We build model cars and small robots around the standard servo mount, and two new chassis lack the height for a standard servo. We need a low digital hobby servo that turns to a commanded angle and holds it.

1. Volume: 50,000 a year.
2. Mount: it goes from above into a panel cut-out of 41 x 20.5 mm, lead included, and is held by four screws on 49 x 10 mm. Its four mounting holes take our rubber grommets (4.5 mm holes, open to the tips).
3. Output: an upright shaft on the long centre line, 11.4 mm from the middle of the hole pattern, with the 25-tooth, 5.9 mm spline and an M3 horn screw.
4. Height: at most 36 mm from floor to shaft end, of which at most 22 mm below the mounting face.
5. Mass: at most 50 g with its lead.
6. Torque at 6 V: 1.37 N m for 2 s at a time, and 0.45 N m lasting.
7. Speed at 6 V: 460 degrees a second, unloaded.
8. Side load: the shaft carries the force of a 20 mm horn at full torque.
9. Travel: at least 80 degrees to each side of neutral, with end stops of its own. It must know its angle at power-up, without a homing move.
10. Free play at the horn: at most 2 degrees.
11. Supply and signal: 4.8 to 6 V and the usual servo pulse, through a three-way socket of 2.54 mm pitch with the supply in the middle, on at least 140 mm of lead.
12. Surroundings: dry, some dust, up to 40 °C. A jammed linkage must not burn it out.
13. Service: worn gears are changed with hand tools, without a press.

**Design reasoning**

**What the horn asks of the inside**

Full torque on a 20 mm horn is 1.37 / 0.020 = 69 N sideways on the spline. The shaft stands 9.1 mm from the end of the cut-out. Less a wall and running room, no output gear much over 15 mm fits. I take 29 teeth of module 0.5, 15.0 mm over the tips. At its 7.25 mm pitch radius the tooth force is 1.37 / 0.00725 = 189 N. That rules out plastic gears and sets the bearing loads.

**Fitting a motor under the gears**

The motor stands upright under the gear deck: 17 mm across, 13.5 mm long, in a room 17.4 mm wide at its narrowest. Laid flat, the same motor would add 3.5 mm and bring the servo to 38.2 mm, over the limit. A slimmer one would fit lying down, but would need a crown gear as its first mesh, set by shims.

The winding has at most 1.1 ohms and gives 2.57 mN m an ampere. Unchecked, it would draw 5.5 A at stall, more than the plug's 3 A. The controller therefore holds it to 2.78 A, or 7.15 mN m. Warm magnets pull less, so as the board warms, which the controller chip senses, the limit rises to the plug's 3 A.

A motor 2 mm shorter, with 1.62 ohms and 2.86 mN m an ampere, would need only 2.5 A from the receiver. But at 135 °C its winding would pass only some 2.55 A at 6 V before losses in lead and bridge. At 2.5 A that would leave them 0.12 V, which is too little, so full torque would be missed when hot. It would miss the speed as well: it gives 463 degrees a second without friction, and at 460 only some 0.03 A would be left to turn brushes and gears.

**259 to 1 in nine millimetres**

At an estimated 74 % efficiency the torque needs 1.37 / (0.00715 x 0.74) = 259 : 1. The motor's 22,200 rpm then gives 86 rpm, or 514 degrees a second before friction. More ratio would eat into what friction may take, and less would miss the torque.

Three meshes would need 6.4 : 1 each, and a 29-tooth output gear would then want a pinion of under five teeth. Four meshes do it: 7:48, 11:44, 12:43 and 11:29. The three compound gears share two pins. The first and third run on a centre pin 10 mm from the output, the second on an end pin above the motor, 8.25 mm further on. Gears that cross lie 0.5 to 0.6 mm apart.

The second gear is shaped like a hat. It turns round a moulded hood that covers the motor pinion and carries the end pin, so motor and second gear share one axis.

**Teeth that survive a stall**

The motor pinion and first wheel see 7.15 / 1.05 = 7 N, or about 100 MPa at the tooth roots, which brass carries; the wear of its flanks is to be tested. The later meshes carry about 25, 87 and 189 N. Their flank pressures are estimated at 1,300 to 1,800 MPa, so both gears of each are case-hardening steel, which bears some 1,500 MPa lastingly and 2,400 MPa in rare stalls.

A hob must run out past the teeth, and a one-piece compound gear leaves it no room. Each compound gear's pinion is therefore turned smaller at one end and hobbed over its full length, and that stub is pressed into a star-shaped broached hole in the wheel. The output gear has teeth, spline, stop lug and a key pocket in one body. At this volume it is metal injection moulded, then tapped, hardened, ground and plated.

**Bearings without extra height**

Two 6 x 10 x 2.5 mm ball bearings carry the output, 7.9 mm apart. The first wheel sweeps under the output gear, so a bearing below that gear would have to lift it by 2.5 mm. I put the lower bearing inside the gear instead, on a post of the deck. This leaves 1.4 mm of rim under the tooth roots.

The tooth force with its radial part is 201 N, and acts 5.75 mm below the upper bearing. The horn acts 4.7 mm above it. At worst the lower bearing takes (201 x 5.75 + 69 x 4.7) / 7.9 = 187 N, and the upper one 165 N with the forces the other way. The static rating is about 218 N.

The centre pin is hardened bearing steel, 1.99 mm thick. The third gear bends it with about 495 N mm, and 495 / 0.774 = 640 MPa would bend a soft pin.

**A case that sets the gear centres**

The case is three mouldings in PA6-GF30, with walls of about 1.2 to 1.3 mm. The middle one holds motor, post, hood and potentiometer. The top one has the mounting ears, the upper seats and the end stops. An aluminium middle would shed heat better, but its seats would need machining, and the heat estimate, if its test bears it out, does not call for it.

Each moulded seat may lie 0.02 mm off in any direction, so a centre distance may err by 0.04 mm. The meshes bind only at 0.055 mm. Ground inserts in the mould, tuned on first shots, form the seats, and every lot is gauged. Eight crush ribs on the lip centre the top cover without play.

**Knowing the angle**

An encoder on the motor would need a homing move. A 5 kilohm potentiometer with 220 degrees of track sits under the deck instead, and its shaft passes through the bearing post into a nylon key in the output gear. A steel clamp holds it up through a rubber pad. A lug on the output gear meets two blocks in the cover at 95 degrees to each side, before the track ends. The controller stays within 90.

**Board and wires**

The board lies flat above the floor, notched round the motor, and is caught between ledges and posts. Two motor wires and three potentiometer wires run in loops of 20 mm or more, so it can swing out. No wire crosses a moving joint. The lead leaves through a rubber grommet, flush with the end wall. Motor, potentiometer, bearings, end pin, screws and plug are bought.

**Putting it together, and apart again**

The deck bush and end pin are pressed into the middle case. Motor, potentiometer, clamp, board and grommet follow from below. The hood overhangs the first wheel by about 1 mm, so that gear cannot drop onto a fixed pin. It slides in from the side and drops into mesh, and the centre pin then goes down through it. Output, second and third gears follow, then grease, the top cover, the bottom cover and four long screws from below.

For service the cover lifts off, the centre pin slides out, and the lower bearing slides off its post. The compound gears are changed as pressed pairs, and the output gear with its lower bearing and key.

**Check against the brief**

1. Volume: met in the choice of processes; not costed.
2. Mount: met. The body is 40.2 x 20.2 mm at its widest below the ears. It is tilted in, lead end first. The 4.5 mm holes lie on 49 x 10 mm, with 2.9 mm slots to the tips.
3. Output: met, with the M3 thread 6 mm deep.
4. Height: met, 34.7 mm in all and 21.2 mm below the mounting face.
5. Mass: met, 47 g with wires and grease.
6. Torque: 1.37 N m is not yet shown, as 0.00715 x 259 x 0.74 = 1.37 leaves nothing over if the estimated 74 % falls short. The efficiency must be measured. Cold, 3 A would do with 69 %; hot, any shortfall needs a plug for more than 3 A. At 135 °C the winding has 1.6 ohms, and 3 A leaves lead and bridge 6 - 3 x 1.6 = 1.2 V; to be tested straight after a long spell at 0.45 N m. The receiver must supply that current. The lasting 0.45 N m takes 0.91 A, or 1 A with warm magnets, which is 1.1 W in a cold winding. The controller's lower limit is 0.94 A, or 1 A when hot. At an assumed 60 K/W the winding then settles near 135 °C in 40 °C air, against 155 °C for its class. To be tested.
7. Speed: 514 degrees a second before friction, so met if friction takes no more than a tenth. At 460 the winding has 6 x (1 - 460 / 514) = 0.63 V to spare, which leaves some 0.5 A to turn brushes and gears; to be tested.
8. Side load: met, 187 N against 218 N, but with little left for shocks, whose loads must be worked out before release.
9. Travel: met, 90 degrees under control and 95 to the stops, with the angle known at power-up. Full torque against a stop presses the plastic with about 70 MPa, of some 100 MPa that it bears when moist, so hard blows are to be tested.
10. Free play: estimated at 1 degree. The last mesh adds 0.23 degrees if its centres are 0.04 mm wide, and the others less. To be tested.
11. Supply and signal: the board is specified for 4.8 to 6 V, the plug fits, and about 160 mm of lead is free. Pulse response is to be tested.
12. Surroundings: the seams have lips, except at the lead end and the corners of the lower one, and the shaft leaves through an unsealed gap of up to 0.2 mm, so dust is to be tested. In a jam the controller cuts the current to the lower limit of item 6 after 3 s. From 135 °C that may be too late: 3² x 1.6 x 3 = 43 J warm even the whole 4.6 g rotor by some 20 K, to the limit of its class, and the winding alone by more. The hot cut must come sooner, but not before the 2 s at full torque that the brief asks for; whether the winding bears those is to be worked out from its mass, then to be tested.
13. Service: met, though the motor pinion is changed only together with its motor, which means two screws and two soldered wires.

The main risk is the mould. Its seats must hold tighter positions than moulding usually gives, and that costs tuning and gauging.

design.py (build123d, millimetres) builds the pieces and their assembly, and ends with product, the parts list, where each made piece names the folder of its shop programs. Its other words: bodies: what moves as one, the first standing still; joins: how the copies of a body hold; joints: a tree, each at 0 in the pose drawn; stops: copies that meet at the end of a range; couples: gears, screws, belts and cables; cables: drawn only; order: each copy with the way it comes from, and how far; show: about six seconds of the product at work; yearly: how many are made in a year; spec: the ratings, loads, sizes and flows of such a product; drives: what moves each axis; tolerances: datums, sizes and fits that matter, by piece. Part 1 of 2:

FILE: design.py
"""Low-profile digital hobby servo: 47 g, 1.37 N m at 6 V, four spur meshes, potentiometer feedback."""

from math import acos, asin, cos, pi, radians, sin, tan
from typing import NamedTuple

from build123d import *


# ---- Case, outside. Heights count from the floor; the three case pieces share that datum.
LENGTH, WIDTH, CORNER_R = 40.0, 20.0, 0.6  # at the upper seam
LOWER_SEAM, UPPER_SEAM = 4.1, 17.4
DRAFT, SEAM_BREAK, EDGE_R = 0.5, 0.1, 0.3
TAB_LENGTH, TAB_Z, TAB_T, TAB_R, TAB_EDGE_R = 55.8, 21.2, 2.2, 1.5, 0.2
MOUNT_PITCH, MOUNT_D, MOUNT_SLOT = (49.0, 10.0), 4.5, 2.9  # standard servo mounting, for rubber grommets
TAB_RIB_W, TAB_RIB_H, TAB_RIB_FLAT, TAB_RIB_L = 1.6, 1.1, 1.4, 3.8
SHOULDER_REACH, SHOULDER_END, SHOULDER_PEAK, SHOULDER_R = 20.5, 27.2, (7.5, 29.0), 25.0
ROOF, ROOF_W, ROOF_LEAN = 29.7, 18.0, 5.0
LONG_RAMP, SHORT_RAMP = (-16.6, -12.3), (19.2, 17.9)  # x at the foot and at the top
RAMP_R, RAMP_TOE = (5.0, 2.0, 0.5), 2.0
OVAL_X, OVAL_W, OVAL_TOP, OVAL_LEAN = (-2.0, 17.5), 14.4, 30.0, 25.0
RING_D, RING_TOP, SHAFT_HOLE = 9.9, 30.5, 6.3
LABEL_X, LABEL_SIZE, LABEL_T = -7.2, (9.0, 15.4), 0.1

# ---- Axes, all on the centre line
OUTPUT_X = 11.4
LAST_CENTRES, FIRST_CENTRES = 10.0, 8.25
CENTRE_X = OUTPUT_X - LAST_CENTRES
MOTOR_X = CENTRE_X - FIRST_CENTRES  # the end pin stands over the motor
TRAVEL = 95  # to each side of neutral

# ---- Case, inside
COVER_WALL, CASE_WALL, FLOOR, RIB = 1.2, 1.3, 1.0, 1.0
INSIDE_R, FLOOR_R, LEAD_IN = 0.4, 0.25, 0.3
REGISTER_PLAY, MOULD_PLAY, RUNNING_GAP = 0.05, 0.1, 0.2
DECK_TOP, DECK_UNDER = 17.0, 15.8
GUSSET_PITCH, GUSSET_W, GUSSET_FOOT, GUSSET_TOP = 3.0, 1.2, 18.0, 18.5
UPPER_LIP, UPPER_LIP_TOP = 0.8, 18.3
CRUSH_R, CRUSH, CRUSH_LEAD = 0.3, 0.05, 0.4  # crush ribs: radius, what they give, and their tapered end
LIP_RIB_PITCH, LIP_CRUSH = (24.0, 8.0), 0.03  # along the sides and the ends of the upper lip
LOWER_LIP, LOWER_LIP_H = 0.6, 0.7
SCREW_PITCH, SCREW_D, SCREW_L, SCREW_SEAT = (34.8, 14.8), 1.8, 22.0, 1.8
SCREW_CLEAR, SCREW_PILOT, PILOT_TOP, HEAD_BORE = 2.1, 1.5, 25.5, 3.6
COVER_POST_R, CASE_POST_R, BOTTOM_POST_R = 1.8, 1.9, 2.6
ATTIC_W, ATTIC_FOOT, ATTIC_ENDS = 15.5, 25.5, ((-17.8, -12.0), (18.4, 16.8))
PIN_PRESS, BUSH_PRESS, SEAT_PRESS, RING_PRESS, STAR_PRESS = 0.02, 0.03, 0.05, 0.01, 0.015  # interference on the diameter
PIN_PLAY, POST_PLAY, NOSE_PLAY = 0.01, 0.01, 0.02  # on the diameter: the bushes on the pins, the lower bearing, the motor
SEAT_POSITION = 0.04  # of each seat that sets a gear's centre, so that no centre distance is more than 0.04 off


# ---- Gears, 20 degree involutes
class Teeth(NamedTuple):
    module: float
    count: int
    shift: float
    tip: float
    thinned: float  # its share of the backlash


class Cluster(NamedTuple):
    """A wheel and the pinion whose turned-down teeth are pressed into it."""

    wheel: Teeth
    wheel_face: float
    pinion: Teeth
    pinion_face: float
    spigot_d: float
    spigot_l: float
    pilot_d: float


# From the motor on, the meshes have 0.07, 0.05, 0.035 and 0.035 of backlash: with the pins' play that is 1 degree at the output.
# They bear more than the seats may err: none binds until its centres are 0.055 close, and 0.06 wide the contact ratios are 1.1, 1.2, 1.2 and 1.2.
PRESSURE_ANGLE, TOOTH_BREAK = 20, 0.15
MOTOR_TEETH = Teeth(0.3, 7, 0.45, 2.89, 0.01)
GEAR_1 = Cluster(Teeth(0.3, 48, -0.45, 14.73, 0.06), 1.0, Teeth(0.3, 11, 0.45, 4.14, 0.015), 2.25, 3.7, 1.0, 3.1)
GEAR_2 = Cluster(Teeth(0.3, 44, -0.45, 13.5, 0.035), 1.1, Teeth(0.3, 12, 0.45, 4.45, 0.015), 2.6, 4.0, 1.5, 3.4)
GEAR_3 = Cluster(Teeth(0.3, 43, -0.45, 13.2, 0.02), 2.0, Teeth(0.5, 11, 0.45, 6.85, 0.01), 3.8, 6.1, 2.0, 5.1)
OUTPUT_TEETH, OUTPUT_FACE = Teeth(0.5, 29, -0.45, 15.0, 0.025), 5.0  # the upper 3.2 mesh; the rest holds the lower bearing
MOTOR_PINION_Z, MOTOR_PINION_L, MOTOR_PINION_BORE = 17.15, 1.4, 0.985
# Gears that cross each other lie 0.5 to 0.6 apart. Each pin has 0.25 of end play, so 0.3 is left wherever they float.
GEAR_1_Z, GEAR_2_Z, GEAR_3_Z, OUTPUT_Z = 17.3, 18.9, 20.6, 18.8  # undersides
HAT_D, HAT_BORE, HAT_DEPTH = 8.2, 6.3, 3.4  # gear 2 covers the hood
THRUST_GAP = 0.05
GEAR_1_LIFT, GEAR_1_ASIDE = 1.3, 5.5  # it slides in from the side, over the lip, and drops into mesh

# ---- Pins and bushes
PIN_BORE, NOSE_BORE, BORE_BAND, PIN_BREAK = 2.0, 1.5, 0.02, 0.1  # reamed H7; the pinions are gauged again when hard
GEAR_BORE = 2.01  # the pinions take this stock reamer, since pressing the wheel on closes their bore
PIN_D, PIN_NOSE_D, NOSE_CONE = PIN_BORE - PIN_PLAY, NOSE_BORE - PIN_PLAY, (PIN_BORE - NOSE_BORE) / 2
CENTRE_PIN_Z, CENTRE_PIN_L, END_PIN_Z, END_PIN_L = 15.5, 13.0, 20.5, 7.8
PIN_BOSS_D, PIN_BOSS_TOP = 3.7, GEAR_2_Z + HAT_DEPTH - 2 * THRUST_GAP
BUSH_D, BUSH_L, BUSH_Z, BUSH_BOSS_D = 3.4, 2.2, 26.55, 5.2
DECK_BUSH_D, DECK_BUSH_L, DECK_BOSS_D, BUSH_PROUD, BUSH_SHOULDER = 4.0, 1.5, 6.0, 0.1, 0.25
DECK_BUSH_TOP = GEAR_1_Z - THRUST_GAP
DECK_BUSH_Z = DECK_BUSH_TOP - DECK_BUSH_L
HOOD_D, HOOD_CEILING, HOOD_TOP, HOOD_WINDOW, SHUT_OFF = 5.8, 19.7, 20.55, 0.7, 3.0

# ---- Output gear
SPLINE_TEETH, SPLINE_D, SPLINE_ROOT, SPLINE_TOP, SPLINE_L = 25, 5.9, 5.3, 34.7, 4.1  # 25T servo spline
SPLINE_BREAK, SPLINE_RUN_OUT = 0.5, 0.5
HORN_THREAD, HORN_CORE, HORN_DEPTH, HORN_SINK = 3.0, 2.5, 6.0, 3.4  # M3 for the horn screw
BEARING, UPPER_BEARING_Z, LOWER_BEARING_Z = (6.0, 10.0, 2.5), 26.7, OUTPUT_Z  # MR106, 7.9 apart
COLLAR_D, END_PLAY, RING_RELIEF, RING_SHOULDER, BEARING_WALL = 6.4, 0.2, 0.2, 0.45, 1.1
POST_FLAT, OUTPUT_WEB = 2.45, 1.2
LUG_W, LUG_REACH, LUG_H = 2.8, 7.1, 2.1
STOP_T, STOP_START, STOP_Z = 2.6, 4.95, 24.3
KEY_D, KEY_FLAT, KEY_GATE_FLAT, KEY_L = 4.6, 1.7, 1.8, 2.3
KEY_PRESS, KEY_PLAY, KEY_RIB_PITCH = 0.04, 0.08, 1.6
BEARING_RECESS = LOWER_BEARING_Z + BEARING[2] - OUTPUT_Z
KEY_SEAT = OUTPUT_FACE - OUTPUT_WEB
POST_TOP = LOWER_BEARING_Z + BEARING[2] - 0.1
COLLAR_TOP = UPPER_BEARING_Z - END_PLAY - OUTPUT_Z

# ---- Motor, potentiometer, board and lead
MOTOR_D, MOTOR_L, MOTOR_FACE, MOTOR_SHAFT = 17.0, 13.5, 15.3, 1.0
MOTOR_NOSE, MOTOR_TAIL, MOTOR_SCREW_PITCH = (4.0, 1.2), (5.0, 0.5), 11.0
MOTOR_SCREW_D, MOTOR_SCREW_L, MOTOR_SCREW_CLEAR, MOTOR_SEAT_W = 1.6, 4.0, 1.8, 3.6
MOTOR_TAG, MOTOR_TAG_Y = (1.4, 0.4), 3.2
ARMATURE = (11.5, 8.0)
POT_SIDE, POT_H, POT_COLLAR, POT_SHAFT, POT_BORE = 9.6, 4.0, (4.0, 0.9), 2.8, 3.2
POT_BLADE, POT_TAG, POT_TAG_PITCH, POT_TAG_Z = 1.4, (0.3, 0.8, 0.6), 1.8, 0.6
POT_RIB_H, POT_RIB_PITCH, POT_Z = 2.0, 7.0, DECK_UNDER - POT_H
PAD_SIZE, PAD_R, PAD_T, PAD_SQUEEZE = (4.0, 8.0), 1.0, 1.0, 0.2  # 50 Shore A: some 50 N on the potentiometer's back
CLAMP_SIZE, CLAMP_R, CLAMP_T, CLAMP_HOLE, CLAMP_PITCH = (5.0, 17.0), 2.4, 0.8, 2.0, 13.2
CLAMP_BOSS_D, CLAMP_TIE, CLAMP_SCREW_L, CLAMP_PILOT_TOP = 3.4, 2.0, 5.0, 16.0
CLAMP_SEAT = POT_Z - PAD_T + PAD_SQUEEZE
BOARD_X, BOARD_W, BOARD_T, BOARD_Z, BOARD_GAP = (-1.5, 17.6), 17.2, 0.8, 4.7, 0.3
LEDGE_X, LEDGE_Y = (1.2, 13.9), 7.8
LEAD_D, LEAD_PITCH, LEAD_SLOT, MOTOR_WIRE_D, POT_WIRE_D = 1.2, 1.25, 1.3, 0.8, 0.5
MOTOR_WIRE_R, MOTOR_LOOP_X, POT_WIRE_R, POT_LOOP_Y, POT_WIRE_PITCH = 2.4, (7.5, 9.5), 1.6, 4.5, 0.7
LEAD_PADS = [(16.1, y) for y in (-1.5, 0.0, 1.5)]  # signal, plus, minus
MOTOR_PADS = [(4.3, y) for y in (MOTOR_TAG_Y, -MOTOR_TAG_Y)]
POT_PADS = [(5.8 + k * POT_TAG_PITCH, -7.0) for k in (-1, 0, 1)]
NOTCH, GROMMET_NECK, GROMMET_FLANGE, GROMMET_R = (5.8, 3.0), (6.2, 3.5), (7.6, 4.9), 1.45
GROMMET_FLANGE_T, GROMMET_GROOVE = 0.8, 0.8  # the outer flange lies flush, so that the body passes a cut-out of 41 x 20.5
PLUG, PLUG_PITCH, PLUG_BEVEL, PLUG_AT = (14.0, 7.9, 2.6), 2.54, 0.7, (3.0, 12.0)  # JR servo plug
LEAD_BEND = 7.5
LEAD_LOOPS = [(30, 16, 75), (35, 32, 80), (28, 43, 180), (10, 43, 180), (5, 38, 270), (10, 33, 0), (19, 33, 0),
              (23.5, 28.5, 270), (19, 24, 180), (-4, 24, 180), (-10, 18, 270), (-4, 12, 0)]  # x, y and heading

UP = (Align.CENTER, Align.CENTER, Align.MIN)
DOWN = (Align.CENTER, Align.CENTER, Align.MAX)


# ---- Shared sketches and features
def above(z):
    return Plane.XY.offset(z)


def below(z):
    return Plane((0, 0, z), x_dir=(1, 0, 0), z_dir=(0, 0, -1))


def polar(r, angle):
    return r * cos(angle), r * sin(angle)


def lean(height, angle=DRAFT):
    return height * tan(radians(angle))


FLARE = round(lean(UPPER_SEAM - LOWER_SEAM), 2)  # the middle case is this much wider a side at its foot
GROMMET_X = LENGTH / 2 + FLARE - GROMMET_FLANGE_T - GROMMET_GROOVE  # the inner face of the wall that holds it


def prism(sketch, start, end, angle=DRAFT):
    """The sketch from height start to height end, its sides drawn in on the way."""
    neutral, solids = above(start) if end > start else below(start), []
    for face in sketch.faces():
        with BuildPart() as solid:
            extrude(face.moved(Location((0, 0, start))), amount=abs(end - start), dir=neutral.z_dir)
            draft(solid.faces().filter_by(lambda f: abs(f.normal_at().Z) < 0.5), neutral, angle)
        solids += solid.solids()
    return Part(solids)


def peg(d, start, end, x=0.0, y=0.0, angle=DRAFT):
    """A round boss or core pin, d across at height start, that narrows toward height end."""
    with BuildPart() as solid:
        with Locations((above(start) if end > start else below(start)).location):
            with Locations((x, y if end > start else -y)):
                Cone(d / 2, d / 2 - lean(abs(end - start), angle), abs(end - start), align=UP)
    return solid.part


def turned(profile, x=0.0, y=0.0):
    """The solid of a (radius, height) outline about an upright axis."""
    with BuildPart() as solid:
        with BuildSketch(Plane.XZ.offset(-y)):
            with Locations((x, 0)):
                Polygon(*profile, align=None)
        revolve(axis=Axis((x, y, 0), (0, 0, 1)))
    return solid.part


def socket(d, mouth, floor, x=0.0, y=0.0, lead=LEAD_IN):
    """A plain hole with a lead-in at its mouth."""
    way = 1 if floor > mouth else -1
    return turned([(0, mouth), (d / 2 + lead, mouth), (d / 2, mouth + way * lead), (d / 2, floor), (0, floor)], x, y)


def crush_rib(root, end, x, y):
    """A bead on a wall, tapered at the end that its mate meets first."""
    full = end - CRUSH_LEAD if end > root else end + CRUSH_LEAD
    return turned([(0, root), (CRUSH_R, root), (CRUSH_R, full), (CRUSH_R / 3, end), (0, end)], x, y)


SCREWS = [(i * SCREW_PITCH[0] / 2, j * SCREW_PITCH[1] / 2) for i in (-1, 1) for j in (-1, 1)]
MOTOR_SCREWS = [(MOTOR_X, j * MOTOR_SCREW_PITCH / 2) for j in (-1, 1)]
CLAMP_SCREWS = [(OUTPUT_X, j * CLAMP_PITCH / 2) for j in (-1, 1)]


def outline(grow=0.0):
    with BuildSketch() as plan:
        RectangleRounded(LENGTH + 2 * grow, WIDTH + 2 * grow, CORNER_R + grow)
    return plan.sketch


def room(wall, post_r, corner_r=INSIDE_R):
    """The plan inside the walls, with a screw post in each corner."""
    with BuildSketch() as plan:
        Rectangle(LENGTH - 2 * wall, WIDTH - 2 * wall)
        with GridLocations(SCREW_PITCH[0] + WIDTH - 2 * post_r, SCREW_PITCH[1] + WIDTH - 2 * post_r, 2, 2):
            RectangleRounded(WIDTH, WIDTH, post_r, mode=Mode.SUBTRACT)
        fillet(plan.vertices().filter_by(lambda v: abs(v.X) > LENGTH / 2 - wall - 0.01 or abs(v.Y) > WIDTH / 2 - wall - 0.01), corner_r)
    return plan.sketch


def basin(plan, rim, floor):
    """A moulded room from its rim to its floor, rounded where the floor meets the walls."""
    with BuildPart() as hollow:
        add(prism(plan, rim, floor))
        fillet(hollow.edges().group_by(Axis.Z)[-1 if floor > rim else 0], FLOOR_R)
    return hollow.part


def shoulder_height(x):
    """On the long slope."""
    return SHOULDER_END + (SHOULDER_PEAK[1] - SHOULDER_END) * (x + SHOULDER_REACH) / (SHOULDER_PEAK[0] + SHOULDER_REACH)


def shoulder(drop=0.0):
    """The side view of the top cover, without its roof."""
    (peak_x, peak_z), end = SHOULDER_PEAK, SHOULDER_REACH
    with BuildSketch(Plane.XZ) as side:
        Polygon((-end, 0), (end, 0), (end, SHOULDER_END - drop), (peak_x, peak_z - drop), (-end, SHOULDER_END - drop), align=None)
        fillet(side.vertices().sort_by(Axis.Y)[-1], SHOULDER_R)
    return side.sketch


def cable_wall(end):
    """The end wall is thicker between its screw posts, from the lower seam to that height."""
    with BuildSketch() as plan:
        with Locations((GROMMET_X, 0)):
            Rectangle(GROMMET_GROOVE, SCREW_PITCH[1] - HEAD_BORE, align=(Align.MIN, Align.CENTER))
    return prism(plan.sketch, LOWER_SEAM, end, -DRAFT)


def cable_notch():
    """Half of it lies on each side of the lower seam, with a rebate for the grommet's outer flange."""
    with BuildPart() as notch:
        with BuildSketch(Plane.YZ.offset(GROMMET_X - GROMMET_FLANGE_T)):
            with Locations((0, LOWER_SEAM)):
                RectangleRounded(*NOTCH, GROMMET_R)
        extrude(amount=LENGTH)
        with BuildSketch(Plane.YZ.offset(GROMMET_X + GROMMET_GROOVE)):
            with Locations((0, LOWER_SEAM)):
                RectangleRounded(*(side + 2 * MOULD_PLAY for side in GROMMET_FLANGE), GROMMET_R + MOULD_PLAY)
        extrude(amount=LENGTH)
    return notch.part


def teeth(gear, thinner=0.0):
    """An involute outline with a tooth on +X and rounded roots."""
    m, z, alpha = gear.module, gear.count, radians(PRESSURE_ANGLE)
    base, tip = m * z / 2 * cos(alpha), gear.tip / 2
    root = m * (z / 2 - 1.25 + gear.shift)
    foot = root + 0.2 * m

    def half(r):
        at = acos(min(base / r, 1))
        return (pi / 2 + 2 * gear.shift * tan(alpha) - (gear.thinned + thinner) / m) / z + tan(alpha) - alpha - tan(at) + at

    start = max(base, foot)
    radii = [start + (tip - start) * (k / 4) ** 1.5 for k in range(5)]
    with BuildSketch() as plan:
        with BuildLine():
            for middle in (2 * pi * k / z for k in range(z)):
                for side in (-1, 1):
                    Spline([polar(r, middle + side * half(r)) for r in radii])
                    if base > foot:
                        Line(polar(foot, middle + side * half(base)), polar(base, middle + side * half(base)))
                ThreePointArc(polar(tip, middle - half(tip)), polar(tip, middle), polar(tip, middle + half(tip)))
                ThreePointArc(polar(foot, middle + half(foot)), polar(root, middle + pi / z), polar(foot, middle + 2 * pi / z - half(foot)))
        make_face()
    return plan.sketch


def star_hole(gear):
    """The broached hole of a wheel: it grips the stubs of the pinion's teeth on their tops and flanks, and its pilot bore clears their roots."""
    with BuildSketch() as plan:
        add(teeth(gear.pinion._replace(tip=gear.spigot_d - STAR_PRESS), STAR_PRESS / 2))
        Circle(gear.pilot_d / 2)
    return plan.sketch


def flatted(d, flat):
    """A round with one flat, on +Y."""
    with BuildSketch() as plan:
        Circle(d / 2)
        with Locations((0, flat + d / 2)):
            Rectangle(d, d, mode=Mode.SUBTRACT)
    return plan.sketch


def blade(grow=0.0):
    """The two flats on the potentiometer's shaft."""
    with BuildSketch() as plan:
        Circle(POT_SHAFT / 2 + grow)
        Rectangle(2 * POT_SHAFT, POT_BLADE + 2 * grow, mode=Mode.INTERSECT)
    return plan.sketch


# ---- Top cover
def raised_roof():
    """The long ramp sweeps out into the shoulder; its toe ends just under that face."""
    foot, toe = SHOULDER_END - 0.1, LONG_RAMP[0] - RAMP_TOE
    with BuildPart() as roof:
        with BuildSketch(Plane.XZ) as side:
            Polygon((toe, foot - 1), (SHORT_RAMP[0], foot - 1), (SHORT_RAMP[0], foot), (SHORT_RAMP[1], ROOF), (LONG_RAMP[1], ROOF),
                    *((x, shoulder_height(x) - 0.02) for x in (LONG_RAMP[0], toe)), align=None)
            for corner, radius in zip(((LONG_RAMP[0], foot), (LONG_RAMP[1], ROOF), (SHORT_RAMP[1], ROOF)), RAMP_R):
                fillet(side.vertices().sort_by_distance(corner)[0], radius)
        extrude(amount=WIDTH, both=True)
        with BuildSketch(above(foot - 1)):
            Rectangle(LENGTH, ROOF_W + 2 * lean(1, ROOF_LEAN))
        extrude(amount=ROOF - foot + 2, taper=ROOF_LEAN, mode=Mode.INTERSECT)
        fillet(roof.edges().filter_by(lambda e: e.center().Z > foot + 0.1 and abs(e.center().Y) > 1), EDGE_R)
    return roof.part


def top_skin():
    """The top cover's outside, solid. It is widest at the underside of the tabs, where the mould parts."""
    wide = lean(TAB_Z - UPPER_SEAM)
    with BuildPart() as skin:
        add(prism(outline(wide), TAB_Z, ROOF))
        extrude(shoulder(), amount=WIDTH, both=True, mode=Mode.INTERSECT)
        fillet(skin.edges().filter_by(lambda e: e.bounding_box().min.Z > TAB_Z + 1 and (abs(e.center().Y) > 1 or abs(e.center().X) > LENGTH / 2 - 1)), EDGE_R)
        add(prism(outline(wide), TAB_Z, UPPER_SEAM))
        chamfer(skin.edges().group_by(Axis.Z)[0], SEAM_BREAK)
        add(raised_roof())
        # oval pad, and the ring round the shaft
        with BuildSketch(mode=Mode.PRIVATE) as oval:
            with Locations((sum(OVAL_X) / 2, 0)):
                SlotOverall(OVAL_X[1] - OVAL_X[0], OVAL_W)
        add(prism(oval.sketch, ROOF, OVAL_TOP, OVAL_LEAN))
        add(peg(RING_D, OVAL_TOP, RING_TOP, OUTPUT_X, angle=ROOF_LEAN))
        fillet(skin.edges().group_by(Axis.Z)[-1], EDGE_R)
        # forked tabs and their ribs
        with BuildSketch(mode=Mode.PRIVATE) as tabs:
            RectangleRounded(TAB_LENGTH, WIDTH + 2 * wide, TAB_R)
            with GridLocations(*MOUNT_PITCH, 2, 2):
                Circle(MOUNT_D / 2, mode=Mode.SUBTRACT)
            with GridLocations(TAB_LENGTH, MOUNT_PITCH[1], 2, 2):
                Rectangle(TAB_LENGTH - MOUNT_PITCH[0], MOUNT_SLOT, mode=Mode.SUBTRACT)
            fillet(tabs.vertices().filter_by(lambda v: abs(v.X) > TAB_LENGTH / 2 - 0.01 and abs(v.Y) < WIDTH / 2 - TAB_R - 0.5), EDGE_R)
        with BuildPart() as plate:
            add(prism(tabs.sketch, TAB_Z, TAB_Z + TAB_T))
            fillet(plate.edges().group_by(Axis.Z)[-1], TAB_EDGE_R)
        top, end = TAB_Z + TAB_T, LENGTH / 2
        with BuildSketch(Plane.XZ):
            Polygon((-end - TAB_RIB_L, top), (end + TAB_RIB_L, top), (end + TAB_RIB_FLAT, top + TAB_RIB_H), (-end - TAB_RIB_FLAT, top + TAB_RIB_H), align=None)
        extrude(amount=TAB_RIB_W / 2, both=True)
        add(peg(SHAFT_HOLE + 0.02, RING_TOP, UPPER_BEARING_Z + BEARING[2] + RING_RELIEF, OUTPUT_X), mode=Mode.SUBTRACT)
    return skin.part


def stop_ribs():
    """The plan of the two blocks that the flat sides of the output gear's lug meet."""
    with BuildSketch() as plan:
        with Locations((OUTPUT_X, 0)), Locations(Rot(0, 0, TRAVEL)), Locations((STOP_START, LUG_W / 2)):
            Rectangle(WIDTH / 2, STOP_T, align=Align.MIN)
        mirror(about=Plane.XZ)
    return plan.sketch


def gear_chamber():
    """The room in the top cover."""
    ceiling, (low, high) = ROOF - COVER_WALL, ATTIC_ENDS
    with BuildPart() as chamber:
        extrude(shoulder(COVER_WALL), amount=WIDTH, both=True)
        with BuildPart():  # under the raised roof
            with BuildSketch(Plane.XZ):
                Polygon((low[0], ATTIC_FOOT), (high[0], ATTIC_FOOT), (high[1], ceiling), (low[1], ceiling), align=None)
            extrude(amount=WIDTH, both=True)
            with BuildSketch(above(ATTIC_FOOT)):
                Rectangle(LENGTH, ATTIC_W)
            extrude(amount=ROOF - ATTIC_FOOT, taper=2 * DRAFT, mode=Mode.INTERSECT)
        add(prism(room(COVER_WALL, COVER_POST_R), UPPER_SEAM, ROOF), mode=Mode.INTERSECT)
        add(peg(OUTPUT_TEETH.tip + 2 * RUNNING_GAP + 0.04, UPPER_SEAM, STOP_Z, OUTPUT_X) & peg(WIDTH / 2, UPPER_SEAM, ROOF, LENGTH / 2 - 2))
        add(prism(stop_ribs(), STOP_Z, ROOF, -DRAFT), mode=Mode.SUBTRACT)
    return chamber.part


def make_top_cover():
    ceiling = ROOF - COVER_WALL / 2
    _, seat, width = BEARING
    with BuildPart() as cover:
        add(top_skin())
        add(gear_chamber(), mode=Mode.SUBTRACT)
        # bearing housing, tied to the end wall
        with BuildSketch(mode=Mode.PRIVATE) as housing:
            with Locations((OUTPUT_X, 0)):
                Circle(seat / 2 + BEARING_WALL)
                Rectangle(SHORT_RAMP[1] - OUTPUT_X + 0.2, seat - 2, align=(Align.MIN, Align.CENTER))
        add(prism(housing.sketch, ROOF - COVER_WALL + 0.1, UPPER_BEARING_Z))
        add(socket(seat - SEAT_PRESS, UPPER_BEARING_Z, UPPER_BEARING_Z + width, OUTPUT_X), mode=Mode.SUBTRACT)
        add(peg(seat - 2 * RING_SHOULDER, UPPER_BEARING_Z + width, UPPER_BEARING_Z + width + RING_RELIEF, OUTPUT_X), mode=Mode.SUBTRACT)
        # bosses for the pin bushes
        for x in (CENTRE_X, MOTOR_X):
            add(peg(BUSH_BOSS_D, ceiling, BUSH_Z + BUSH_PROUD, x))
            add(socket(BUSH_D - BUSH_PRESS, BUSH_Z + BUSH_PROUD, BUSH_Z + BUSH_L, x, lead=RUNNING_GAP), mode=Mode.SUBTRACT)
        for x, y in SCREWS:
            add(socket(SCREW_PILOT, UPPER_SEAM, PILOT_TOP, x, y), mode=Mode.SUBTRACT)
    return cover.part


# ---- Middle case
def motor_room():
    """The room under the deck, with the rebate for the bottom cover's lip."""
    with BuildPart() as hollow:
        add(basin(room(CASE_WALL - FLARE, CASE_POST_R), LOWER_SEAM, DECK_UNDER))
        add(prism(lower_lip(MOULD_PLAY), LOWER_SEAM, LOWER_SEAM + LOWER_LIP_H + RUNNING_GAP))
    return hollow.part


def lower_lip(play=0.0):
    """The lip runs along both sides and the motor end, between the screw posts."""
    wall = CASE_WALL - FLARE
    run_x, run_y = (pitch - 2 * (BOTTOM_POST_R + INSIDE_R - play) for pitch in SCREW_PITCH)
    with BuildSketch() as plan:
        with GridLocations(0, WIDTH - 2 * wall + LOWER_LIP, 1, 2):
            Rectangle(run_x, LOWER_LIP + 2 * play)
        with Locations((-LENGTH / 2 + wall - LOWER_LIP / 2, 0)):
            Rectangle(LOWER_LIP + 2 * play, run_y)
    return plan.sketch


def ledges(places, width=RIB):
    with BuildSketch() as plan:
        with Locations([(x, side * (LEDGE_Y + WIDTH / 2 - CASE_WALL + 0.4) / 2) for x in places for side in (-1, 1)]):
            Rectangle(width, WIDTH / 2 - CASE_WALL + 0.4 - LEDGE_Y)
    return plan.sketch


def lip_ribs():
    """Eight crush ribs on the upper lip centre the top cover without play."""
    x, y = (side / 2 - COVER_WALL + LIP_CRUSH - CRUSH_R for side in (LENGTH, WIDTH))
    places = [(i * a, j * b) for a, b in ((LIP_RIB_PITCH[0] / 2, y), (x, LIP_RIB_PITCH[1] / 2)) for i in (-1, 1) for j in (-1, 1)]
    return [crush_rib(UPPER_SEAM, UPPER_LIP_TOP - RUNNING_GAP, *at) for at in places]


def hood():
    """It covers the motor pinion, is open toward gear 1, and carries the end pin."""
    top = PIN_BOSS_TOP
    with BuildPart() as solid:
        add(peg(HOOD_D, DECK_TOP, HOOD_TOP, MOTOR_X, angle=2 * DRAFT))
        with BuildSketch(Plane.XZ):
            Polygon((MOTOR_X + HOOD_WINDOW, DECK_TOP), (MOTOR_X + HOOD_D, DECK_TOP), (MOTOR_X + HOOD_D, top), (MOTOR_X + HOOD_WINDOW - lean(top - DECK_TOP, SHUT_OFF), top), align=None)
        extrude(amount=HOOD_D, both=True, mode=Mode.SUBTRACT)
        add(peg(PIN_BOSS_D, HOOD_CEILING, top, MOTOR_X))
    return solid.part


def pinion_room():
    """The motor's nose is centred in the deck; above it the room tapers, so that the mould shuts in the hood's window."""
    r = (MOTOR_NOSE[0] + NOSE_PLAY) / 2
    return turned([(0, MOTOR_FACE), (r + LEAD_IN, MOTOR_FACE), (r, MOTOR_FACE + LEAD_IN), (r, DECK_TOP), (r - lean(HOOD_CEILING - DECK_TOP, SHUT_OFF), HOOD_CEILING), (0, HOOD_CEILING)], MOTOR_X)


def output_boss():
    """The lower bearing slides onto its post. Gussets lead the load to the walls, and a flat lets gear 1 pass."""
    r, span, flat = (BEARING[0] - POST_PLAY) / 2, WIDTH - 2 * COVER_WALL - UPPER_LIP, OUTPUT_X - POST_FLAT
    with BuildPart() as boss:
        with BuildSketch(mode=Mode.PRIVATE) as gussets:
            with Locations((OUTPUT_X, 0)):
                with GridLocations(GUSSET_PITCH, 0, 2, 1):
                    Rectangle(GUSSET_W, span)
                Rectangle((LENGTH - UPPER_LIP) / 2 - COVER_WALL - OUTPUT_X, GUSSET_W, align=(Align.MIN, Align.CENTER))
        add(prism(gussets.sketch, DECK_TOP, LOWER_BEARING_Z))
        add(turned([(0, DECK_TOP), (WIDTH / 2, DECK_TOP), (WIDTH / 2 - RIB, GUSSET_FOOT), (BEARING[1] / 2, GUSSET_TOP), (0, GUSSET_TOP)], OUTPUT_X), mode=Mode.INTERSECT)
        add(peg(2 * (r + RING_SHOULDER), DECK_TOP, LOWER_BEARING_Z, OUTPUT_X))
        add(turned([(0, LOWER_BEARING_Z), (r, LOWER_BEARING_Z), (r, POST_TOP - LEAD_IN), (r - LEAD_IN, POST_TOP), (0, POST_TOP)], OUTPUT_X))
        with BuildSketch(Plane.XZ):
            Polygon((CENTRE_X, DECK_TOP), (flat, DECK_TOP), (flat + lean(POST_TOP - DECK_TOP), POST_TOP), (CENTRE_X, POST_TOP), align=None)
        extrude(amount=WIDTH / 2, both=True, mode=Mode.SUBTRACT)
    return boss.part


def pot_pocket():
    """Two ribs, from wall to wall, clock the potentiometer by four crush ribs; two bosses carry its clamp."""
    span, bead = WIDTH - CASE_WALL, POT_SIDE / 2 - CRUSH + CRUSH_R
    with BuildSketch() as ribs:
        with Locations((OUTPUT_X, 0)), GridLocations(POT_SIDE + RIB + 2 * MOULD_PLAY, 0, 2, 1):
            Rectangle(RIB, span)
    with BuildSketch() as bosses:
        with Locations((OUTPUT_X, 0)):
            Rectangle(CLAMP_TIE, span)
            Rectangle(CLAMP_TIE, CLAMP_PITCH, mode=Mode.SUBTRACT)
        with Locations(CLAMP_SCREWS):
            Circle(CLAMP_BOSS_D / 2)
    beads = [crush_rib(DECK_UNDER, DECK_UNDER - POT_RIB_H, OUTPUT_X + i * bead, j * POT_RIB_PITCH / 2) for i in (-1, 1) for j in (-1, 1)]
    return [prism(ribs.sketch, DECK_UNDER, DECK_UNDER - POT_RIB_H), prism(bosses.sketch, DECK_UNDER, CLAMP_SEAT), *beads]


def make_middle_case():
    lip_wall, lip_post = COVER_WALL + REGISTER_PLAY, COVER_POST_R + REGISTER_PLAY
    bush_mouth = DECK_BUSH_TOP - BUSH_PROUD
    with BuildPart() as case:
        add(prism(outline(FLARE), LOWER_SEAM, UPPER_SEAM))
        chamfer(case.edges().group_by(Axis.Z)[0] + case.edges().group_by(Axis.Z)[-1], SEAM_BREAK)
        # deck and the lip that locates the top cover
        add(prism(room(lip_wall, lip_post), UPPER_SEAM, UPPER_LIP_TOP, 4 * DRAFT))
        chamfer(case.edges().group_by(Axis.Z)[-1], RUNNING_GAP)
        add(lip_ribs())
        add(basin(room(lip_wall + UPPER_LIP, lip_post + UPPER_LIP), UPPER_LIP_TOP, DECK_TOP), mode=Mode.SUBTRACT)
        add(hood())
        add(output_boss())
        add(peg(DECK_BOSS_D, DECK_TOP, bush_mouth, CENTRE_X))
        add(motor_room(), mode=Mode.SUBTRACT)
        add(cable_wall(DECK_UNDER))
        # under the deck: the motor's seat, the potentiometer's pocket, the board's ledges and stops
        with BuildSketch(mode=Mode.PRIVATE) as seat:
            with Locations((MOTOR_X, 0)):
                Circle(HOOD_D / 2 + LEAD_IN)
                SlotCenterToCenter(MOTOR_SCREW_PITCH, MOTOR_SEAT_W, rotation=90)
            with Locations((CENTRE_X, 0)):
                Circle(DECK_BOSS_D / 2)
        add(prism(seat.sketch, DECK_UNDER, MOTOR_FACE))
        for feature in pot_pocket():
            add(feature)
        add(prism(ledges(LEDGE_X), DECK_UNDER, BOARD_Z + BOARD_T + RUNNING_GAP))
        add(prism(ledges([BOARD_X[0] - RIB / 2 - MOULD_PLAY]), DECK_UNDER, LOWER_SEAM + LOWER_LIP_H + RUNNING_GAP))
        # holes
        add(pinion_room(), mode=Mode.SUBTRACT)
        add(socket(DECK_BUSH_D - BUSH_PRESS, bush_mouth, DECK_BUSH_Z, CENTRE_X, lead=PIN_BREAK), mode=Mode.SUBTRACT)
        add(peg(DECK_BUSH_D - 2 * BUSH_SHOULDER, DECK_UNDER, MOTOR_FACE, CENTRE_X), mode=Mode.SUBTRACT)
        add(socket(PIN_D - PIN_PRESS, PIN_BOSS_TOP, END_PIN_Z, MOTOR_X, lead=PIN_BREAK), mode=Mode.SUBTRACT)
        add(socket(POT_COLLAR[0] + 2 * REGISTER_PLAY, DECK_UNDER, DECK_UNDER + POT_COLLAR[1] + RUNNING_GAP, OUTPUT_X), mode=Mode.SUBTRACT)
        add(peg(POT_BORE, DECK_UNDER, POST_TOP, OUTPUT_X), mode=Mode.SUBTRACT)
        for x, y in CLAMP_SCREWS:
            add(socket(SCREW_PILOT, CLAMP_SEAT, CLAMP_PILOT_TOP, x, y, lead=RUNNING_GAP), mode=Mode.SUBTRACT)
        with Locations([(x, y, MOTOR_FACE) for x, y in MOTOR_SCREWS]):
            Cylinder(MOTOR_SCREW_CLEAR / 2, DECK_TOP - MOTOR_FACE, align=UP, mode=Mode.SUBTRACT)
        for x, y in SCREWS:
            add(peg(SCREW_CLEAR + 2 * FLARE, LOWER_SEAM, UPPER_SEAM, x, y), mode=Mode.SUBTRACT)
        add(cable_notch(), mode=Mode.SUBTRACT)
    return case.part


# ---- Bottom cover
def bottom_skin():
    with BuildPart() as skin:
        add(prism(outline(FLARE), LOWER_SEAM, 0))
        fillet(skin.edges().group_by(Axis.Z)[0], EDGE_R)
        for x, y in SCREWS:  # the heads lie sunk
            add(peg(HEAD_BORE, 0, SCREW_SEAT, x, y), mode=Mode.SUBTRACT)
    return skin.part


def make_bottom_cover():
    with BuildPart() as cover:
        add(bottom_skin())
        add(basin(room(CASE_WALL - FLARE, BOTTOM_POST_R), LOWER_SEAM, FLOOR), mode=Mode.SUBTRACT)
        add(cable_wall(FLOOR))
        add(prism(lower_lip(), LOWER_SEAM, LOWER_SEAM + LOWER_LIP_H, 4 * DRAFT))
        # four posts keep the board under its ledges; two are tied to the screw posts
        add(prism(ledges(LEDGE_X), FLOOR, BOARD_Z - THRUST_GAP))
        add(prism(ledges([LEDGE_X[1] + RIB * 0.75]), FLOOR, LOWER_SEAM))
        with Locations([(x, y, SCREW_SEAT) for x, y in SCREWS]):
            Cylinder(SCREW_CLEAR / 2, LOWER_SEAM - SCREW_SEAT, align=UP, mode=Mode.SUBTRACT)
        add(cable_notch(), mode=Mode.SUBTRACT)
    return cover.part


def make_label():
    with BuildPart() as label:
        with BuildSketch():
            RectangleRounded(*LABEL_SIZE, EDGE_R)
        extrude(amount=LABEL_T)
    return label.part


# ---- Gears. The blanks are (radius, height) outlines.
def pinion_blank(gear):
    bore, spigot, tip, c = GEAR_BORE / 2, gear.spigot_d / 2, gear.pinion.tip / 2, TOOTH_BREAK
    length = gear.spigot_l + gear.pinion_face
    return [(bore, 0), (spigot - c, 0), (spigot, c), (spigot, gear.spigot_l), (tip, gear.spigot_l), (tip, length - c), (tip - c, length), (bore, length)]


def pinion(gear):
    with BuildPart() as part:
        extrude(teeth(gear.pinion), amount=gear.spigot_l + gear.pinion_face)
        add(turned([(r + 0.01 * (r == gear.pinion.tip / 2), z) for r, z in pinion_blank(gear)]), mode=Mode.INTERSECT)
    return part.part


def flat_wheel(gear):
    with BuildPart() as part:
        with BuildSketch():
            add(teeth(gear.wheel))
            add(star_hole(gear), mode=Mode.SUBTRACT)
        extrude(amount=gear.wheel_face)
    return part.part


def make_first_pinion():
    return pinion(GEAR_1)


def make_second_pinion():
    return pinion(GEAR_2)


def make_third_pinion():
    return pinion(GEAR_3)


def make_first_wheel():
    return flat_wheel(GEAR_1)


def make_second_wheel():
    with BuildPart() as part:
        extrude(teeth(GEAR_2.wheel), amount=GEAR_2.wheel_face)
        Cylinder(HAT_D / 2, HAT_DEPTH + GEAR_2.spigot_l, align=UP)
        chamfer(part.edges().group_by(Axis.Z)[-1], RUNNING_GAP)
        Cylinder(HAT_BORE / 2, HAT_DEPTH, align=UP, mode=Mode.SUBTRACT)
        extrude(star_hole(GEAR_2), amount=HAT_DEPTH + GEAR_2.spigot_l, mode=Mode.SUBTRACT)
    return part.part


def make_third_wheel():
    return flat_wheel(GEAR_3)


def make_motor_pinion():
    """Its upper edge is broken, so that gear 1 drops into mesh."""
    bore, tip, length, c = MOTOR_PINION_BORE / 2, MOTOR_TEETH.tip / 2 + 0.01, MOTOR_PINION_L, TOOTH_BREAK
    with BuildPart() as part:
        extrude(teeth(MOTOR_TEETH), amount=length)
        add(turned([(bore, 0), (tip, 0), (tip, length - c), (tip - c, length), (bore, length)]), mode=Mode.INTERSECT)
    return part.part


def spline():
    pitch = 2 * pi / SPLINE_TEETH
    corners = ((SPLINE_D, -0.14), (SPLINE_D, 0.14), (SPLINE_ROOT, 0.42), (SPLINE_ROOT, 0.58))
    with BuildSketch() as plan:
        Polygon([polar(d / 2, pitch * (k + part)) for k in range(SPLINE_TEETH) for d, part in corners], align=None)
    return plan.sketch


def make_output_gear(stock=0.0, thread=HORN_THREAD):
    """stock is left on both bearing seats and on the underside for grinding; thread is the size of the horn screw's hole."""
    journal, recess, top = BEARING[0] / 2 + stock, BEARING[1], SPLINE_TOP - OUTPUT_Z
    journal_top, foot, tip, root = COLLAR_TOP + END_PLAY + BEARING[2] + RING_RELIEF, top - SPLINE_L, SPLINE_D / 2, SPLINE_ROOT / 2
    with BuildPart() as gear:
        add(prism(spline(), foot, top))
        add(turned([(0, foot), (tip + 0.1, foot), (tip + 0.1, top - SPLINE_BREAK - 0.1), (tip - SPLINE_BREAK, top), (0, top)]), mode=Mode.INTERSECT)
        add(turned([(0, 0), (COLLAR_D / 2 + lean(COLLAR_TOP), 0), (COLLAR_D / 2, COLLAR_TOP), (journal + stock / 4, COLLAR_TOP), (journal, journal_top),
                    (tip + lean(foot - journal_top), journal_top + LEAD_IN), (tip, foot - 0.05), (root - 0.1, foot + SPLINE_RUN_OUT), (0, foot + SPLINE_RUN_OUT)]))
        extrude(teeth(OUTPUT_TEETH), amount=OUTPUT_FACE)
        # the stop lug runs out from the collar, and fills two tooth gaps that never mesh
        with BuildSketch(mode=Mode.PRIVATE) as lug:
            Rectangle(LENGTH, LUG_W, align=(Align.MIN, Align.CENTER))
            Circle(LUG_REACH, mode=Mode.INTERSECT)
        extrude(lug.sketch, amount=OUTPUT_FACE)
        add(prism(lug.sketch, OUTPUT_FACE, OUTPUT_FACE + LUG_H))
        if stock:
            extrude(gear.faces().sort_by(Axis.Z)[0], amount=stock)
        # seat of the lower bearing, and the key's pocket
        add(socket(recess - RING_PRESS - 2 * stock, -stock, BEARING_RECESS, lead=RUNNING_GAP + 2 * stock), mode=Mode.SUBTRACT)
        Cylinder(recess / 2 - RING_SHOULDER, KEY_SEAT, align=UP, mode=Mode.SUBTRACT)
        extrude(flatted(KEY_D, KEY_FLAT), amount=KEY_SEAT + KEY_L + 0.1, mode=Mode.SUBTRACT)
        Cylinder(min(thread, HORN_CORE) / 2, top, align=UP, mode=Mode.SUBTRACT)
        add(socket(thread, top, top - HORN_DEPTH, lead=(HORN_SINK - thread) / 2), mode=Mode.SUBTRACT)
    return gear.part


def make_drive_key():
    """A funnel turns the potentiometer's blade into the slot. Crush ribs, on the flat and in the slot, leave no play."""
    sunk = CRUSH_R - CRUSH
    with BuildPart() as key:
        with BuildSketch():
            add(flatted(KEY_D + KEY_PRESS, KEY_FLAT - KEY_PLAY))
            add(flatted(KEY_D + KEY_PRESS, KEY_GATE_FLAT), rotation=180, mode=Mode.INTERSECT)  # room for the gate's stub
        extrude(amount=KEY_L)
        chamfer(key.edges().group_by(Axis.Z)[-1], RUNNING_GAP)
        extrude(blade(KEY_PLAY), amount=KEY_L, mode=Mode.SUBTRACT)
        extrude(blade(KEY_PLAY + LEAD_IN), amount=LEAD_IN, taper=45, mode=Mode.SUBTRACT)
        for x in (-KEY_RIB_PITCH / 2, KEY_RIB_PITCH / 2):
            add(crush_rib(0, KEY_L - LEAD_IN, x, KEY_FLAT - sunk))
            for side in (-1, 1):
                add(crush_rib(KEY_L, LEAD_IN, x, side * (POT_BLADE / 2 + sunk)))
    return key.part


def bush(d, length, bore, lead):
    """Its thrust face is at z = 0, with the pin's lead-in. Its outside is knurled, and is drawn plain."""
    r, c = d / 2, TOOTH_BREAK
    with BuildPart() as part:
        add(turned([(0, 0), (r - c, 0), (r, c), (r, length - c), (r - c, length), (0, length)]))
        add(socket(bore, 0, length, lead=lead), mode=Mode.SUBTRACT)
    return part.part


def make_pin_bush():
    return bush(BUSH_D, BUSH_L, PIN_BORE, TOOTH_BREAK)


def make_deck_bush():
    return bush(DECK_BUSH_D, DECK_BUSH_L, NOSE_BORE, NOSE_CONE)


def centre_pin_profile():
    r, nose, seat = PIN_D / 2, PIN_NOSE_D / 2, DECK_BUSH_TOP - CENTRE_PIN_Z
    return [(nose - LEAD_IN, 0), (nose, LEAD_IN), (nose, seat - NOSE_CONE), (r, seat), (r, CENTRE_PIN_L - LEAD_IN), (r - LEAD_IN, CENTRE_PIN_L)]


def make_centre_pin():
    """Its nose finds gear 1 and the deck bush, and its cone seats in that bush. It lifts out for a change of gears."""
    with BuildPart() as pin:
        add(turned([(0, 0), *centre_pin_profile(), (0, CENTRE_PIN_L)]))
    return pin.part


# ---- Board, clamp, pad and grommet
def board_outline():
    with BuildSketch() as plan:
        with Locations((sum(BOARD_X) / 2, 0)):
            Rectangle(BOARD_X[1] - BOARD_X[0], BOARD_W)
        with Locations((MOTOR_X, 0)):
            Circle(MOTOR_D / 2 + BOARD_GAP, mode=Mode.SUBTRACT)
        post = CASE_POST_R + RUNNING_GAP
        with GridLocations(SCREW_PITCH[0] + WIDTH - 2 * post, SCREW_PITCH[1] + WIDTH - 2 * post, 2, 2):
            RectangleRounded(WIDTH, WIDTH, post, mode=Mode.SUBTRACT)
        fillet(plan.vertices().filter_by(lambda v: abs(v.Y) > BOARD_W / 2 - 0.01 or v.X < BOARD_X[0] + 0.01), INSIDE_R)
    return plan.sketch


def make_control_board():
    with BuildPart() as board:
        extrude(board_outline(), amount=BOARD_T)
    return board.part


def make_pot_clamp():
    """It seats on its two bosses, and presses the potentiometer to the deck through the pad, in line with the shaft."""
    with BuildPart() as clamp:
        with BuildSketch():
            RectangleRounded(*CLAMP_SIZE, CLAMP_R)
            with GridLocations(0, CLAMP_PITCH, 1, 2):
                Circle(CLAMP_HOLE / 2, mode=Mode.SUBTRACT)
        extrude(amount=CLAMP_T)
    return clamp.part


def make_insulating_pad():
    """It is drawn free: the clamp squeezes it by a fifth."""
    with BuildPart() as pad:
        with BuildSketch():
            RectangleRounded(*PAD_SIZE, PAD_R)
        extrude(amount=PAD_T)
    return pad.part


def make_grommet():
    """Its axis is Z. It is drawn free: the notch between its flanges squeezes the neck by 18 %, and the neck grips the lead."""
    with BuildPart() as grommet:
        with BuildSketch():
            RectangleRounded(*GROMMET_NECK, GROMMET_R + (GROMMET_NECK[0] - NOTCH[0]) / 2)
        extrude(amount=GROMMET_GROOVE)
        with BuildSketch(above(-GROMMET_FLANGE_T), above(GROMMET_GROOVE)):
            RectangleRounded(*GROMMET_FLANGE, GROMMET_R)
        extrude(amount=GROMMET_FLANGE_T)
        with BuildSketch():
            SlotCenterToCenter(2 * LEAD_PITCH, LEAD_SLOT)
        extrude(amount=GROMMET_GROOVE + GROMMET_FLANGE_T, both=True, mode=Mode.SUBTRACT)
    return grommet.part


# ---- Bought parts
def make_motor_stator():
    (nose_d, nose_l), (tail_d, tail_l), (tag_w, tag_t) = MOTOR_NOSE, MOTOR_TAIL, MOTOR_TAG
    with BuildPart() as can:
        Cylinder(MOTOR_D / 2, MOTOR_L, align=DOWN)
        fillet(can.edges().group_by(Axis.Z)[-1], INSIDE_R)
        Cylinder(nose_d / 2, nose_l, align=UP)
        with Locations((0, 0, -MOTOR_L)):
            Cylinder(tail_d / 2, tail_l, align=DOWN)
        with BuildSketch(below(-MOTOR_L)):  # solder tags
            with Locations((MOTOR_D / 2, 0)), GridLocations(0, 2 * MOTOR_TAG_Y, 1, 2):
                Rectangle(MOTOR_D - 2 * tail_d, tag_w)
            Circle(MOTOR_D / 2, mode=Mode.INTERSECT)
        extrude(amount=tag_t)
        with Locations((0, 0, -MOTOR_L / 2)):
            Cylinder(ARMATURE[0] / 2 + 0.25, ARMATURE[1] + 0.5, mode=Mode.SUBTRACT)
        with Locations((0, 0, -MOTOR_L)):
            Cylinder(MOTOR_SHAFT / 2 + 0.02, MOTOR_L + nose_l, align=UP, mode=Mode.SUBTRACT)
        with GridLocations(0, MOTOR_SCREW_PITCH, 1, 2):
            Cylinder(MOTOR_SCREW_D / 2, 3.0, align=DOWN, mode=Mode.SUBTRACT)
    return can.part


def make_motor_rotor():
    with BuildPart() as rotor:
        with Locations((0, 0, -MOTOR_L + 0.05)):
            Cylinder(MOTOR_SHAFT / 2, MOTOR_L - 0.05 + MOTOR_PINION_Z + MOTOR_PINION_L - MOTOR_FACE, align=UP)
        chamfer(rotor.edges().group_by(Axis.Z)[-1], SEAM_BREAK)
        with Locations((0, 0, -MOTOR_L / 2)):
            Cylinder(ARMATURE[0] / 2, ARMATURE[1])
    return rotor.part


def make_pot_body():
    with BuildPart() as body:
        with BuildSketch():
            RectangleRounded(POT_SIDE, POT_SIDE, CORNER_R)
        extrude(amount=-POT_H)
        Cylinder(POT_COLLAR[0] / 2, POT_COLLAR[1], align=UP)
        with Locations((-POT_SIDE / 2, 0, POT_TAG_Z - POT_H)), GridLocations(0, POT_TAG_PITCH, 1, 3):
            Box(*POT_TAG, align=(Align.MAX, Align.CENTER, Align.CENTER))
        with Locations((0, 0, -POT_H + 1)):
            Cylinder(POT_SHAFT / 2 + 0.02, POT_H + POT_COLLAR[1], align=UP, mode=Mode.SUBTRACT)
    return body.part


def make_pot_shaft():
    """It turns only 120 degrees to each side of neutral, so its blade cannot enter the key reversed."""
    neck = OUTPUT_Z + KEY_SEAT - LEAD_IN - DECK_UNDER  # the key never bears on this shoulder
    with BuildPart() as shaft:
        with Locations((0, 0, -POT_H + 1.05)):
            Cylinder(POT_SHAFT / 2, POT_H - 1.05 + neck, align=UP)
        with BuildSketch(above(neck)):
            add(blade())
        extrude(amount=LEAD_IN + KEY_L - RUNNING_GAP)
        chamfer(shaft.edges().group_by(Axis.Z)[-1], RUNNING_GAP)
    return shaft.part


def make_end_pin():
    with BuildPart() as pin:
        Cylinder(PIN_D / 2, END_PIN_L, align=UP)
        chamfer(pin.edges().filter_by(GeomType.CIRCLE), RUNNING_GAP)
    return pin.part


def bearing_ring(inner):
    bore, outside, width = BEARING
    split = (bore + (outside - bore) * 0.3) / 2
    small, large = (bore / 2, split) if inner else (split + 0.05, outside / 2)
    with BuildPart() as ring:
        Cylinder(large, width, align=UP)
        Cylinder(small, width, align=UP, mode=Mode.SUBTRACT)
        chamfer(ring.edges().filter_by(GeomType.CIRCLE).group_by(SortBy.RADIUS)[0 if inner else -1], 0.1)
    return ring.part


def pan_screw(d, length, head_d, head_h, point):
    """A pan head screw with a cross recess; point is the diameter and length of its tip."""
    r, (tip_d, tip_l) = head_d / 2, point
    with BuildPart() as screw:
        add(turned([(0, -length), (tip_d / 2, -length), (d / 2, tip_l - length), (d / 2, 0), (r, 0), (r, head_h), (0, head_h)]))
        fillet(screw.edges().group_by(Axis.Z)[-1], head_h * 0.45)
        with BuildSketch(below(head_h)):
            Rectangle(d, d / 4)
            Rectangle(d / 4, d)
        extrude(amount=head_h / 2, mode=Mode.SUBTRACT)
    return screw.part


def tapping_screw(length):
    return pan_screw(SCREW_D, length, 1.9 * SCREW_D, 0.83 * SCREW_D, (0.2 * SCREW_D, 0.8 * SCREW_D))


def make_plug():
    length, width, thickness = PLUG
    with BuildPart() as plug:
        Box(length, thickness, width, align=(Align.MIN, Align.CENTER, Align.MIN))
        chamfer(plug.edges().filter_by(Axis.X).group_by(Axis.Y)[-1], PLUG_BEVEL)
        for x, side, depth in ((length, 1.0, -length / 2), (0, 1.6, 2.0)):  # for the receiver's pins, and for the wires
            with BuildSketch(Plane.YZ.offset(x)):
                with Locations((0, width / 2)), GridLocations(0, PLUG_PITCH, 1, 3):
                    Rectangle(side, side)
            extrude(amount=depth, mode=Mode.SUBTRACT)
    return plug.part

# ---- Wires
def lead_wire(k):
    """One core of the flat lead (k is -1, 0 or 1): it lies flat on its pad, goes straight through the grommet, then on edge, in loops, to the plug."""
    y, mouth = k * LEAD_PITCH, LENGTH / 2 + FLARE + LEAD_D

    def twisted(heading):
        across, down = polar(y, radians(heading))
        back, ahead = polar(LEAD_BEND - across, radians(heading))
        return (mouth + ahead, LEAD_BEND - back, LOWER_SEAM - down), heading

    way = [
        *(((x, y, LOWER_SEAM), 0) for x in (LEAD_PADS[k + 1][0], GROMMET_X, mouth)),
        *map(twisted, (45, 90)),
        *(((*at, LEAD_D / 2 + LEAD_PITCH - y), heading) for *at, heading in LEAD_LOOPS),
        *(((PLUG_AT[0] + inside, PLUG_AT[1], PLUG[1] / 2 - k * PLUG_PITCH), 0) for inside in (0, 2)),
    ]
    return [["case", list(at), [*polar(1, radians(heading)), 0]] for at, heading in way]


def motor_wire(x, y, loop):
    """From the tag on the other side, in a loop on the floor, to its pad: 20 or more long, so that the board swings out."""
    tag, low, high = MOTOR_X + MOTOR_D / 2 * cos(asin(2 * y / MOTOR_D)), MOTOR_FACE - MOTOR_L - MOTOR_WIRE_D / 2, BOARD_Z - MOTOR_WIRE_R
    way = [((tag, -y, low), (1, 0, 0)), ((loop, -y, low), (1, 0, 0)), ((loop + abs(y), 0, low), (0, y / abs(y), 0)),
           ((loop, y, high), (-1, 0, 0)), ((x + MOTOR_WIRE_R, y, high), (-1, 0, 0)), ((x, y, BOARD_Z), (0, 0, 1))]
    return [["case", list(at), list(along)] for at, along in way]


def pot_wire(k):
    """From its tag (k is -1, 0 or 1), in a loop between motor and potentiometer, to its pad: 20 or more long as well."""
    tag, z, r, (pad_x, pad_y) = OUTPUT_X - POT_SIDE / 2 - POT_TAG[0], POT_Z + POT_TAG_Z, POT_WIRE_R, POT_PADS[k + 1]
    y, turn = k * POT_TAG_PITCH, r + (1 - k) * POT_WIRE_PITCH
    x = tag - turn
    way = [((tag, y, z), (-1, 0, 0)), ((x, y + turn, z), (0, 1, 0)), ((x, POT_LOOP_Y, z), (0, 1, 0)), ((x, POT_LOOP_Y + r, z - r), (0, 0, -1)),
           ((x, POT_LOOP_Y, z - 2 * r), (0, -1, 0)), ((pad_x, pad_y + r, z - 2 * r), (0, -1, 0)),
           ((pad_x, pad_y, z - 3 * r), (0, 0, -1)), ((pad_x, pad_y, BOARD_Z + BOARD_T), (0, 0, -1))]
    return [["case", list(at), list(along)] for at, along in way]


if __name__ == "__main__":
    FLIP = (180, 0, 0)
    GEAR_3_TOP = GEAR_3_Z + GEAR_3.pinion_face + GEAR_3.spigot_l
    pin_bush, case_screw, clamp_screw = make_pin_bush(), tapping_screw(SCREW_L), tapping_screw(CLAMP_SCREW_L)
    inner_ring, outer_ring = bearing_ring(True), bearing_ring(False)
    motor_screw = pan_screw(MOTOR_SCREW_D, MOTOR_SCREW_L, 3.2, 1.3, (1.2, 0.2))
    assembly = Compound(children=[
        Location((0, 0, 0)) * make_middle_case(),  # Middle case-1
        Location((0, 0, 0)) * make_top_cover(),  # Top cover-1
        Location((0, 0, 0)) * make_bottom_cover(),  # Bottom cover-1
        Location((LABEL_X, 0, ROOF)) * make_label(),  # Label-1
        *[Location((x, y, SCREW_SEAT), FLIP) * case_screw for x, y in SCREWS],  # Case screw
        Location((MOTOR_X, 0, MOTOR_FACE)) * make_motor_stator(),  # Motor stator-1
        Location((MOTOR_X, 0, MOTOR_FACE)) * make_motor_rotor(),  # Motor rotor-1
        *[Location((x, y, DECK_TOP)) * motor_screw for x, y in MOTOR_SCREWS],  # Motor screw
        Location((MOTOR_X, 0, MOTOR_PINION_Z), (0, 0, 180 / MOTOR_TEETH.count)) * make_motor_pinion(),  # Motor pinion-1
        Location((CENTRE_X, 0, DECK_BUSH_TOP), FLIP) * make_deck_bush(),  # Deck bush-1
        Location((CENTRE_X, 0, CENTRE_PIN_Z)) * make_centre_pin(),  # Centre pin-1
        Location((MOTOR_X, 0, END_PIN_Z)) * make_end_pin(),  # End pin-1
        *[Location((x, 0, BUSH_Z)) * pin_bush for x in (CENTRE_X, MOTOR_X)],  # Pin bush
        Location((CENTRE_X, 0, GEAR_1_Z)) * make_first_wheel(),  # First wheel-1
        Location((CENTRE_X, 0, GEAR_1_Z)) * make_first_pinion(),  # First pinion-1
        Location((MOTOR_X, 0, GEAR_2_Z)) * make_second_wheel(),  # Second wheel-1
        Location((MOTOR_X, 0, GEAR_2_Z + HAT_DEPTH)) * make_second_pinion(),  # Second pinion-1
        Location((CENTRE_X, 0, GEAR_3_TOP), FLIP) * make_third_wheel(),  # Third wheel-1
        Location((CENTRE_X, 0, GEAR_3_TOP), FLIP) * make_third_pinion(),  # Third pinion-1
        Location((OUTPUT_X, 0, OUTPUT_Z)) * make_output_gear(),  # Output gear-1
        Location((OUTPUT_X, 0, OUTPUT_Z + KEY_SEAT)) * make_drive_key(),  # Drive key-1
        Location((OUTPUT_X, 0, UPPER_BEARING_Z)) * inner_ring,  # Upper bearing inner ring-1
        Location((OUTPUT_X, 0, UPPER_BEARING_Z)) * outer_ring,  # Upper bearing outer ring-1
        Location((OUTPUT_X, 0, LOWER_BEARING_Z)) * inner_ring,  # Lower bearing inner ring-1
        Location((OUTPUT_X, 0, LOWER_BEARING_Z)) * outer_ring,  # Lower bearing outer ring-1
        Location((OUTPUT_X, 0, DECK_UNDER)) * make_pot_body(),  # Potentiometer-1
        Location((OUTPUT_X, 0, DECK_UNDER)) * make_pot_shaft(),  # Potentiometer shaft-1
        Location((OUTPUT_X, 0, POT_Z - PAD_T)) * make_insulating_pad(),  # Insulating pad-1
        Location((OUTPUT_X, 0, CLAMP_SEAT - CLAMP_T)) * make_pot_clamp(),  # Potentiometer clamp-1
        *[Location((x, y, CLAMP_SEAT - CLAMP_T), FLIP) * clamp_screw for x, y in CLAMP_SCREWS],  # Clamp screw
        Location((0, 0, BOARD_Z)) * make_control_board(),  # Control board-1
        Plane.YZ.offset(GROMMET_X).location * Location((0, LOWER_SEAM, 0)) * make_grommet(),  # Grommet-1
        Location((*PLUG_AT, 0)) * make_plug(),  # Plug-1
    ])

MOTOR = "brushed DC motor 17 x 13.5, 6 V, at most 1.1 ohms, 5.5 A and 14 mN m at stall, 22200 rpm, class F winding"
POT = "rotary potentiometer 5 kOhm, 220 degrees, 9.6 mm square"
MR106 = "ball bearing MR106 6x10x2.5, radial play MC5"
CASE = {"material": "PA6-GF30", "finish": "#222426 plastic"}
BRASS = {"material": "brass C360", "finish": "brass"}
GEAR_STEEL = {"material": "case-hardening steel 16MnCr5", "finish": "steel"}
UPWARD, DOWNWARD = [0, 0, 1], [0, 0, -1]


def hinge(name, x, z, **more):
    return {"name": name, "type": "hinge", "on": "case", "moves": name, "at": [x, 0, z], "axis": UPWARD, **more}
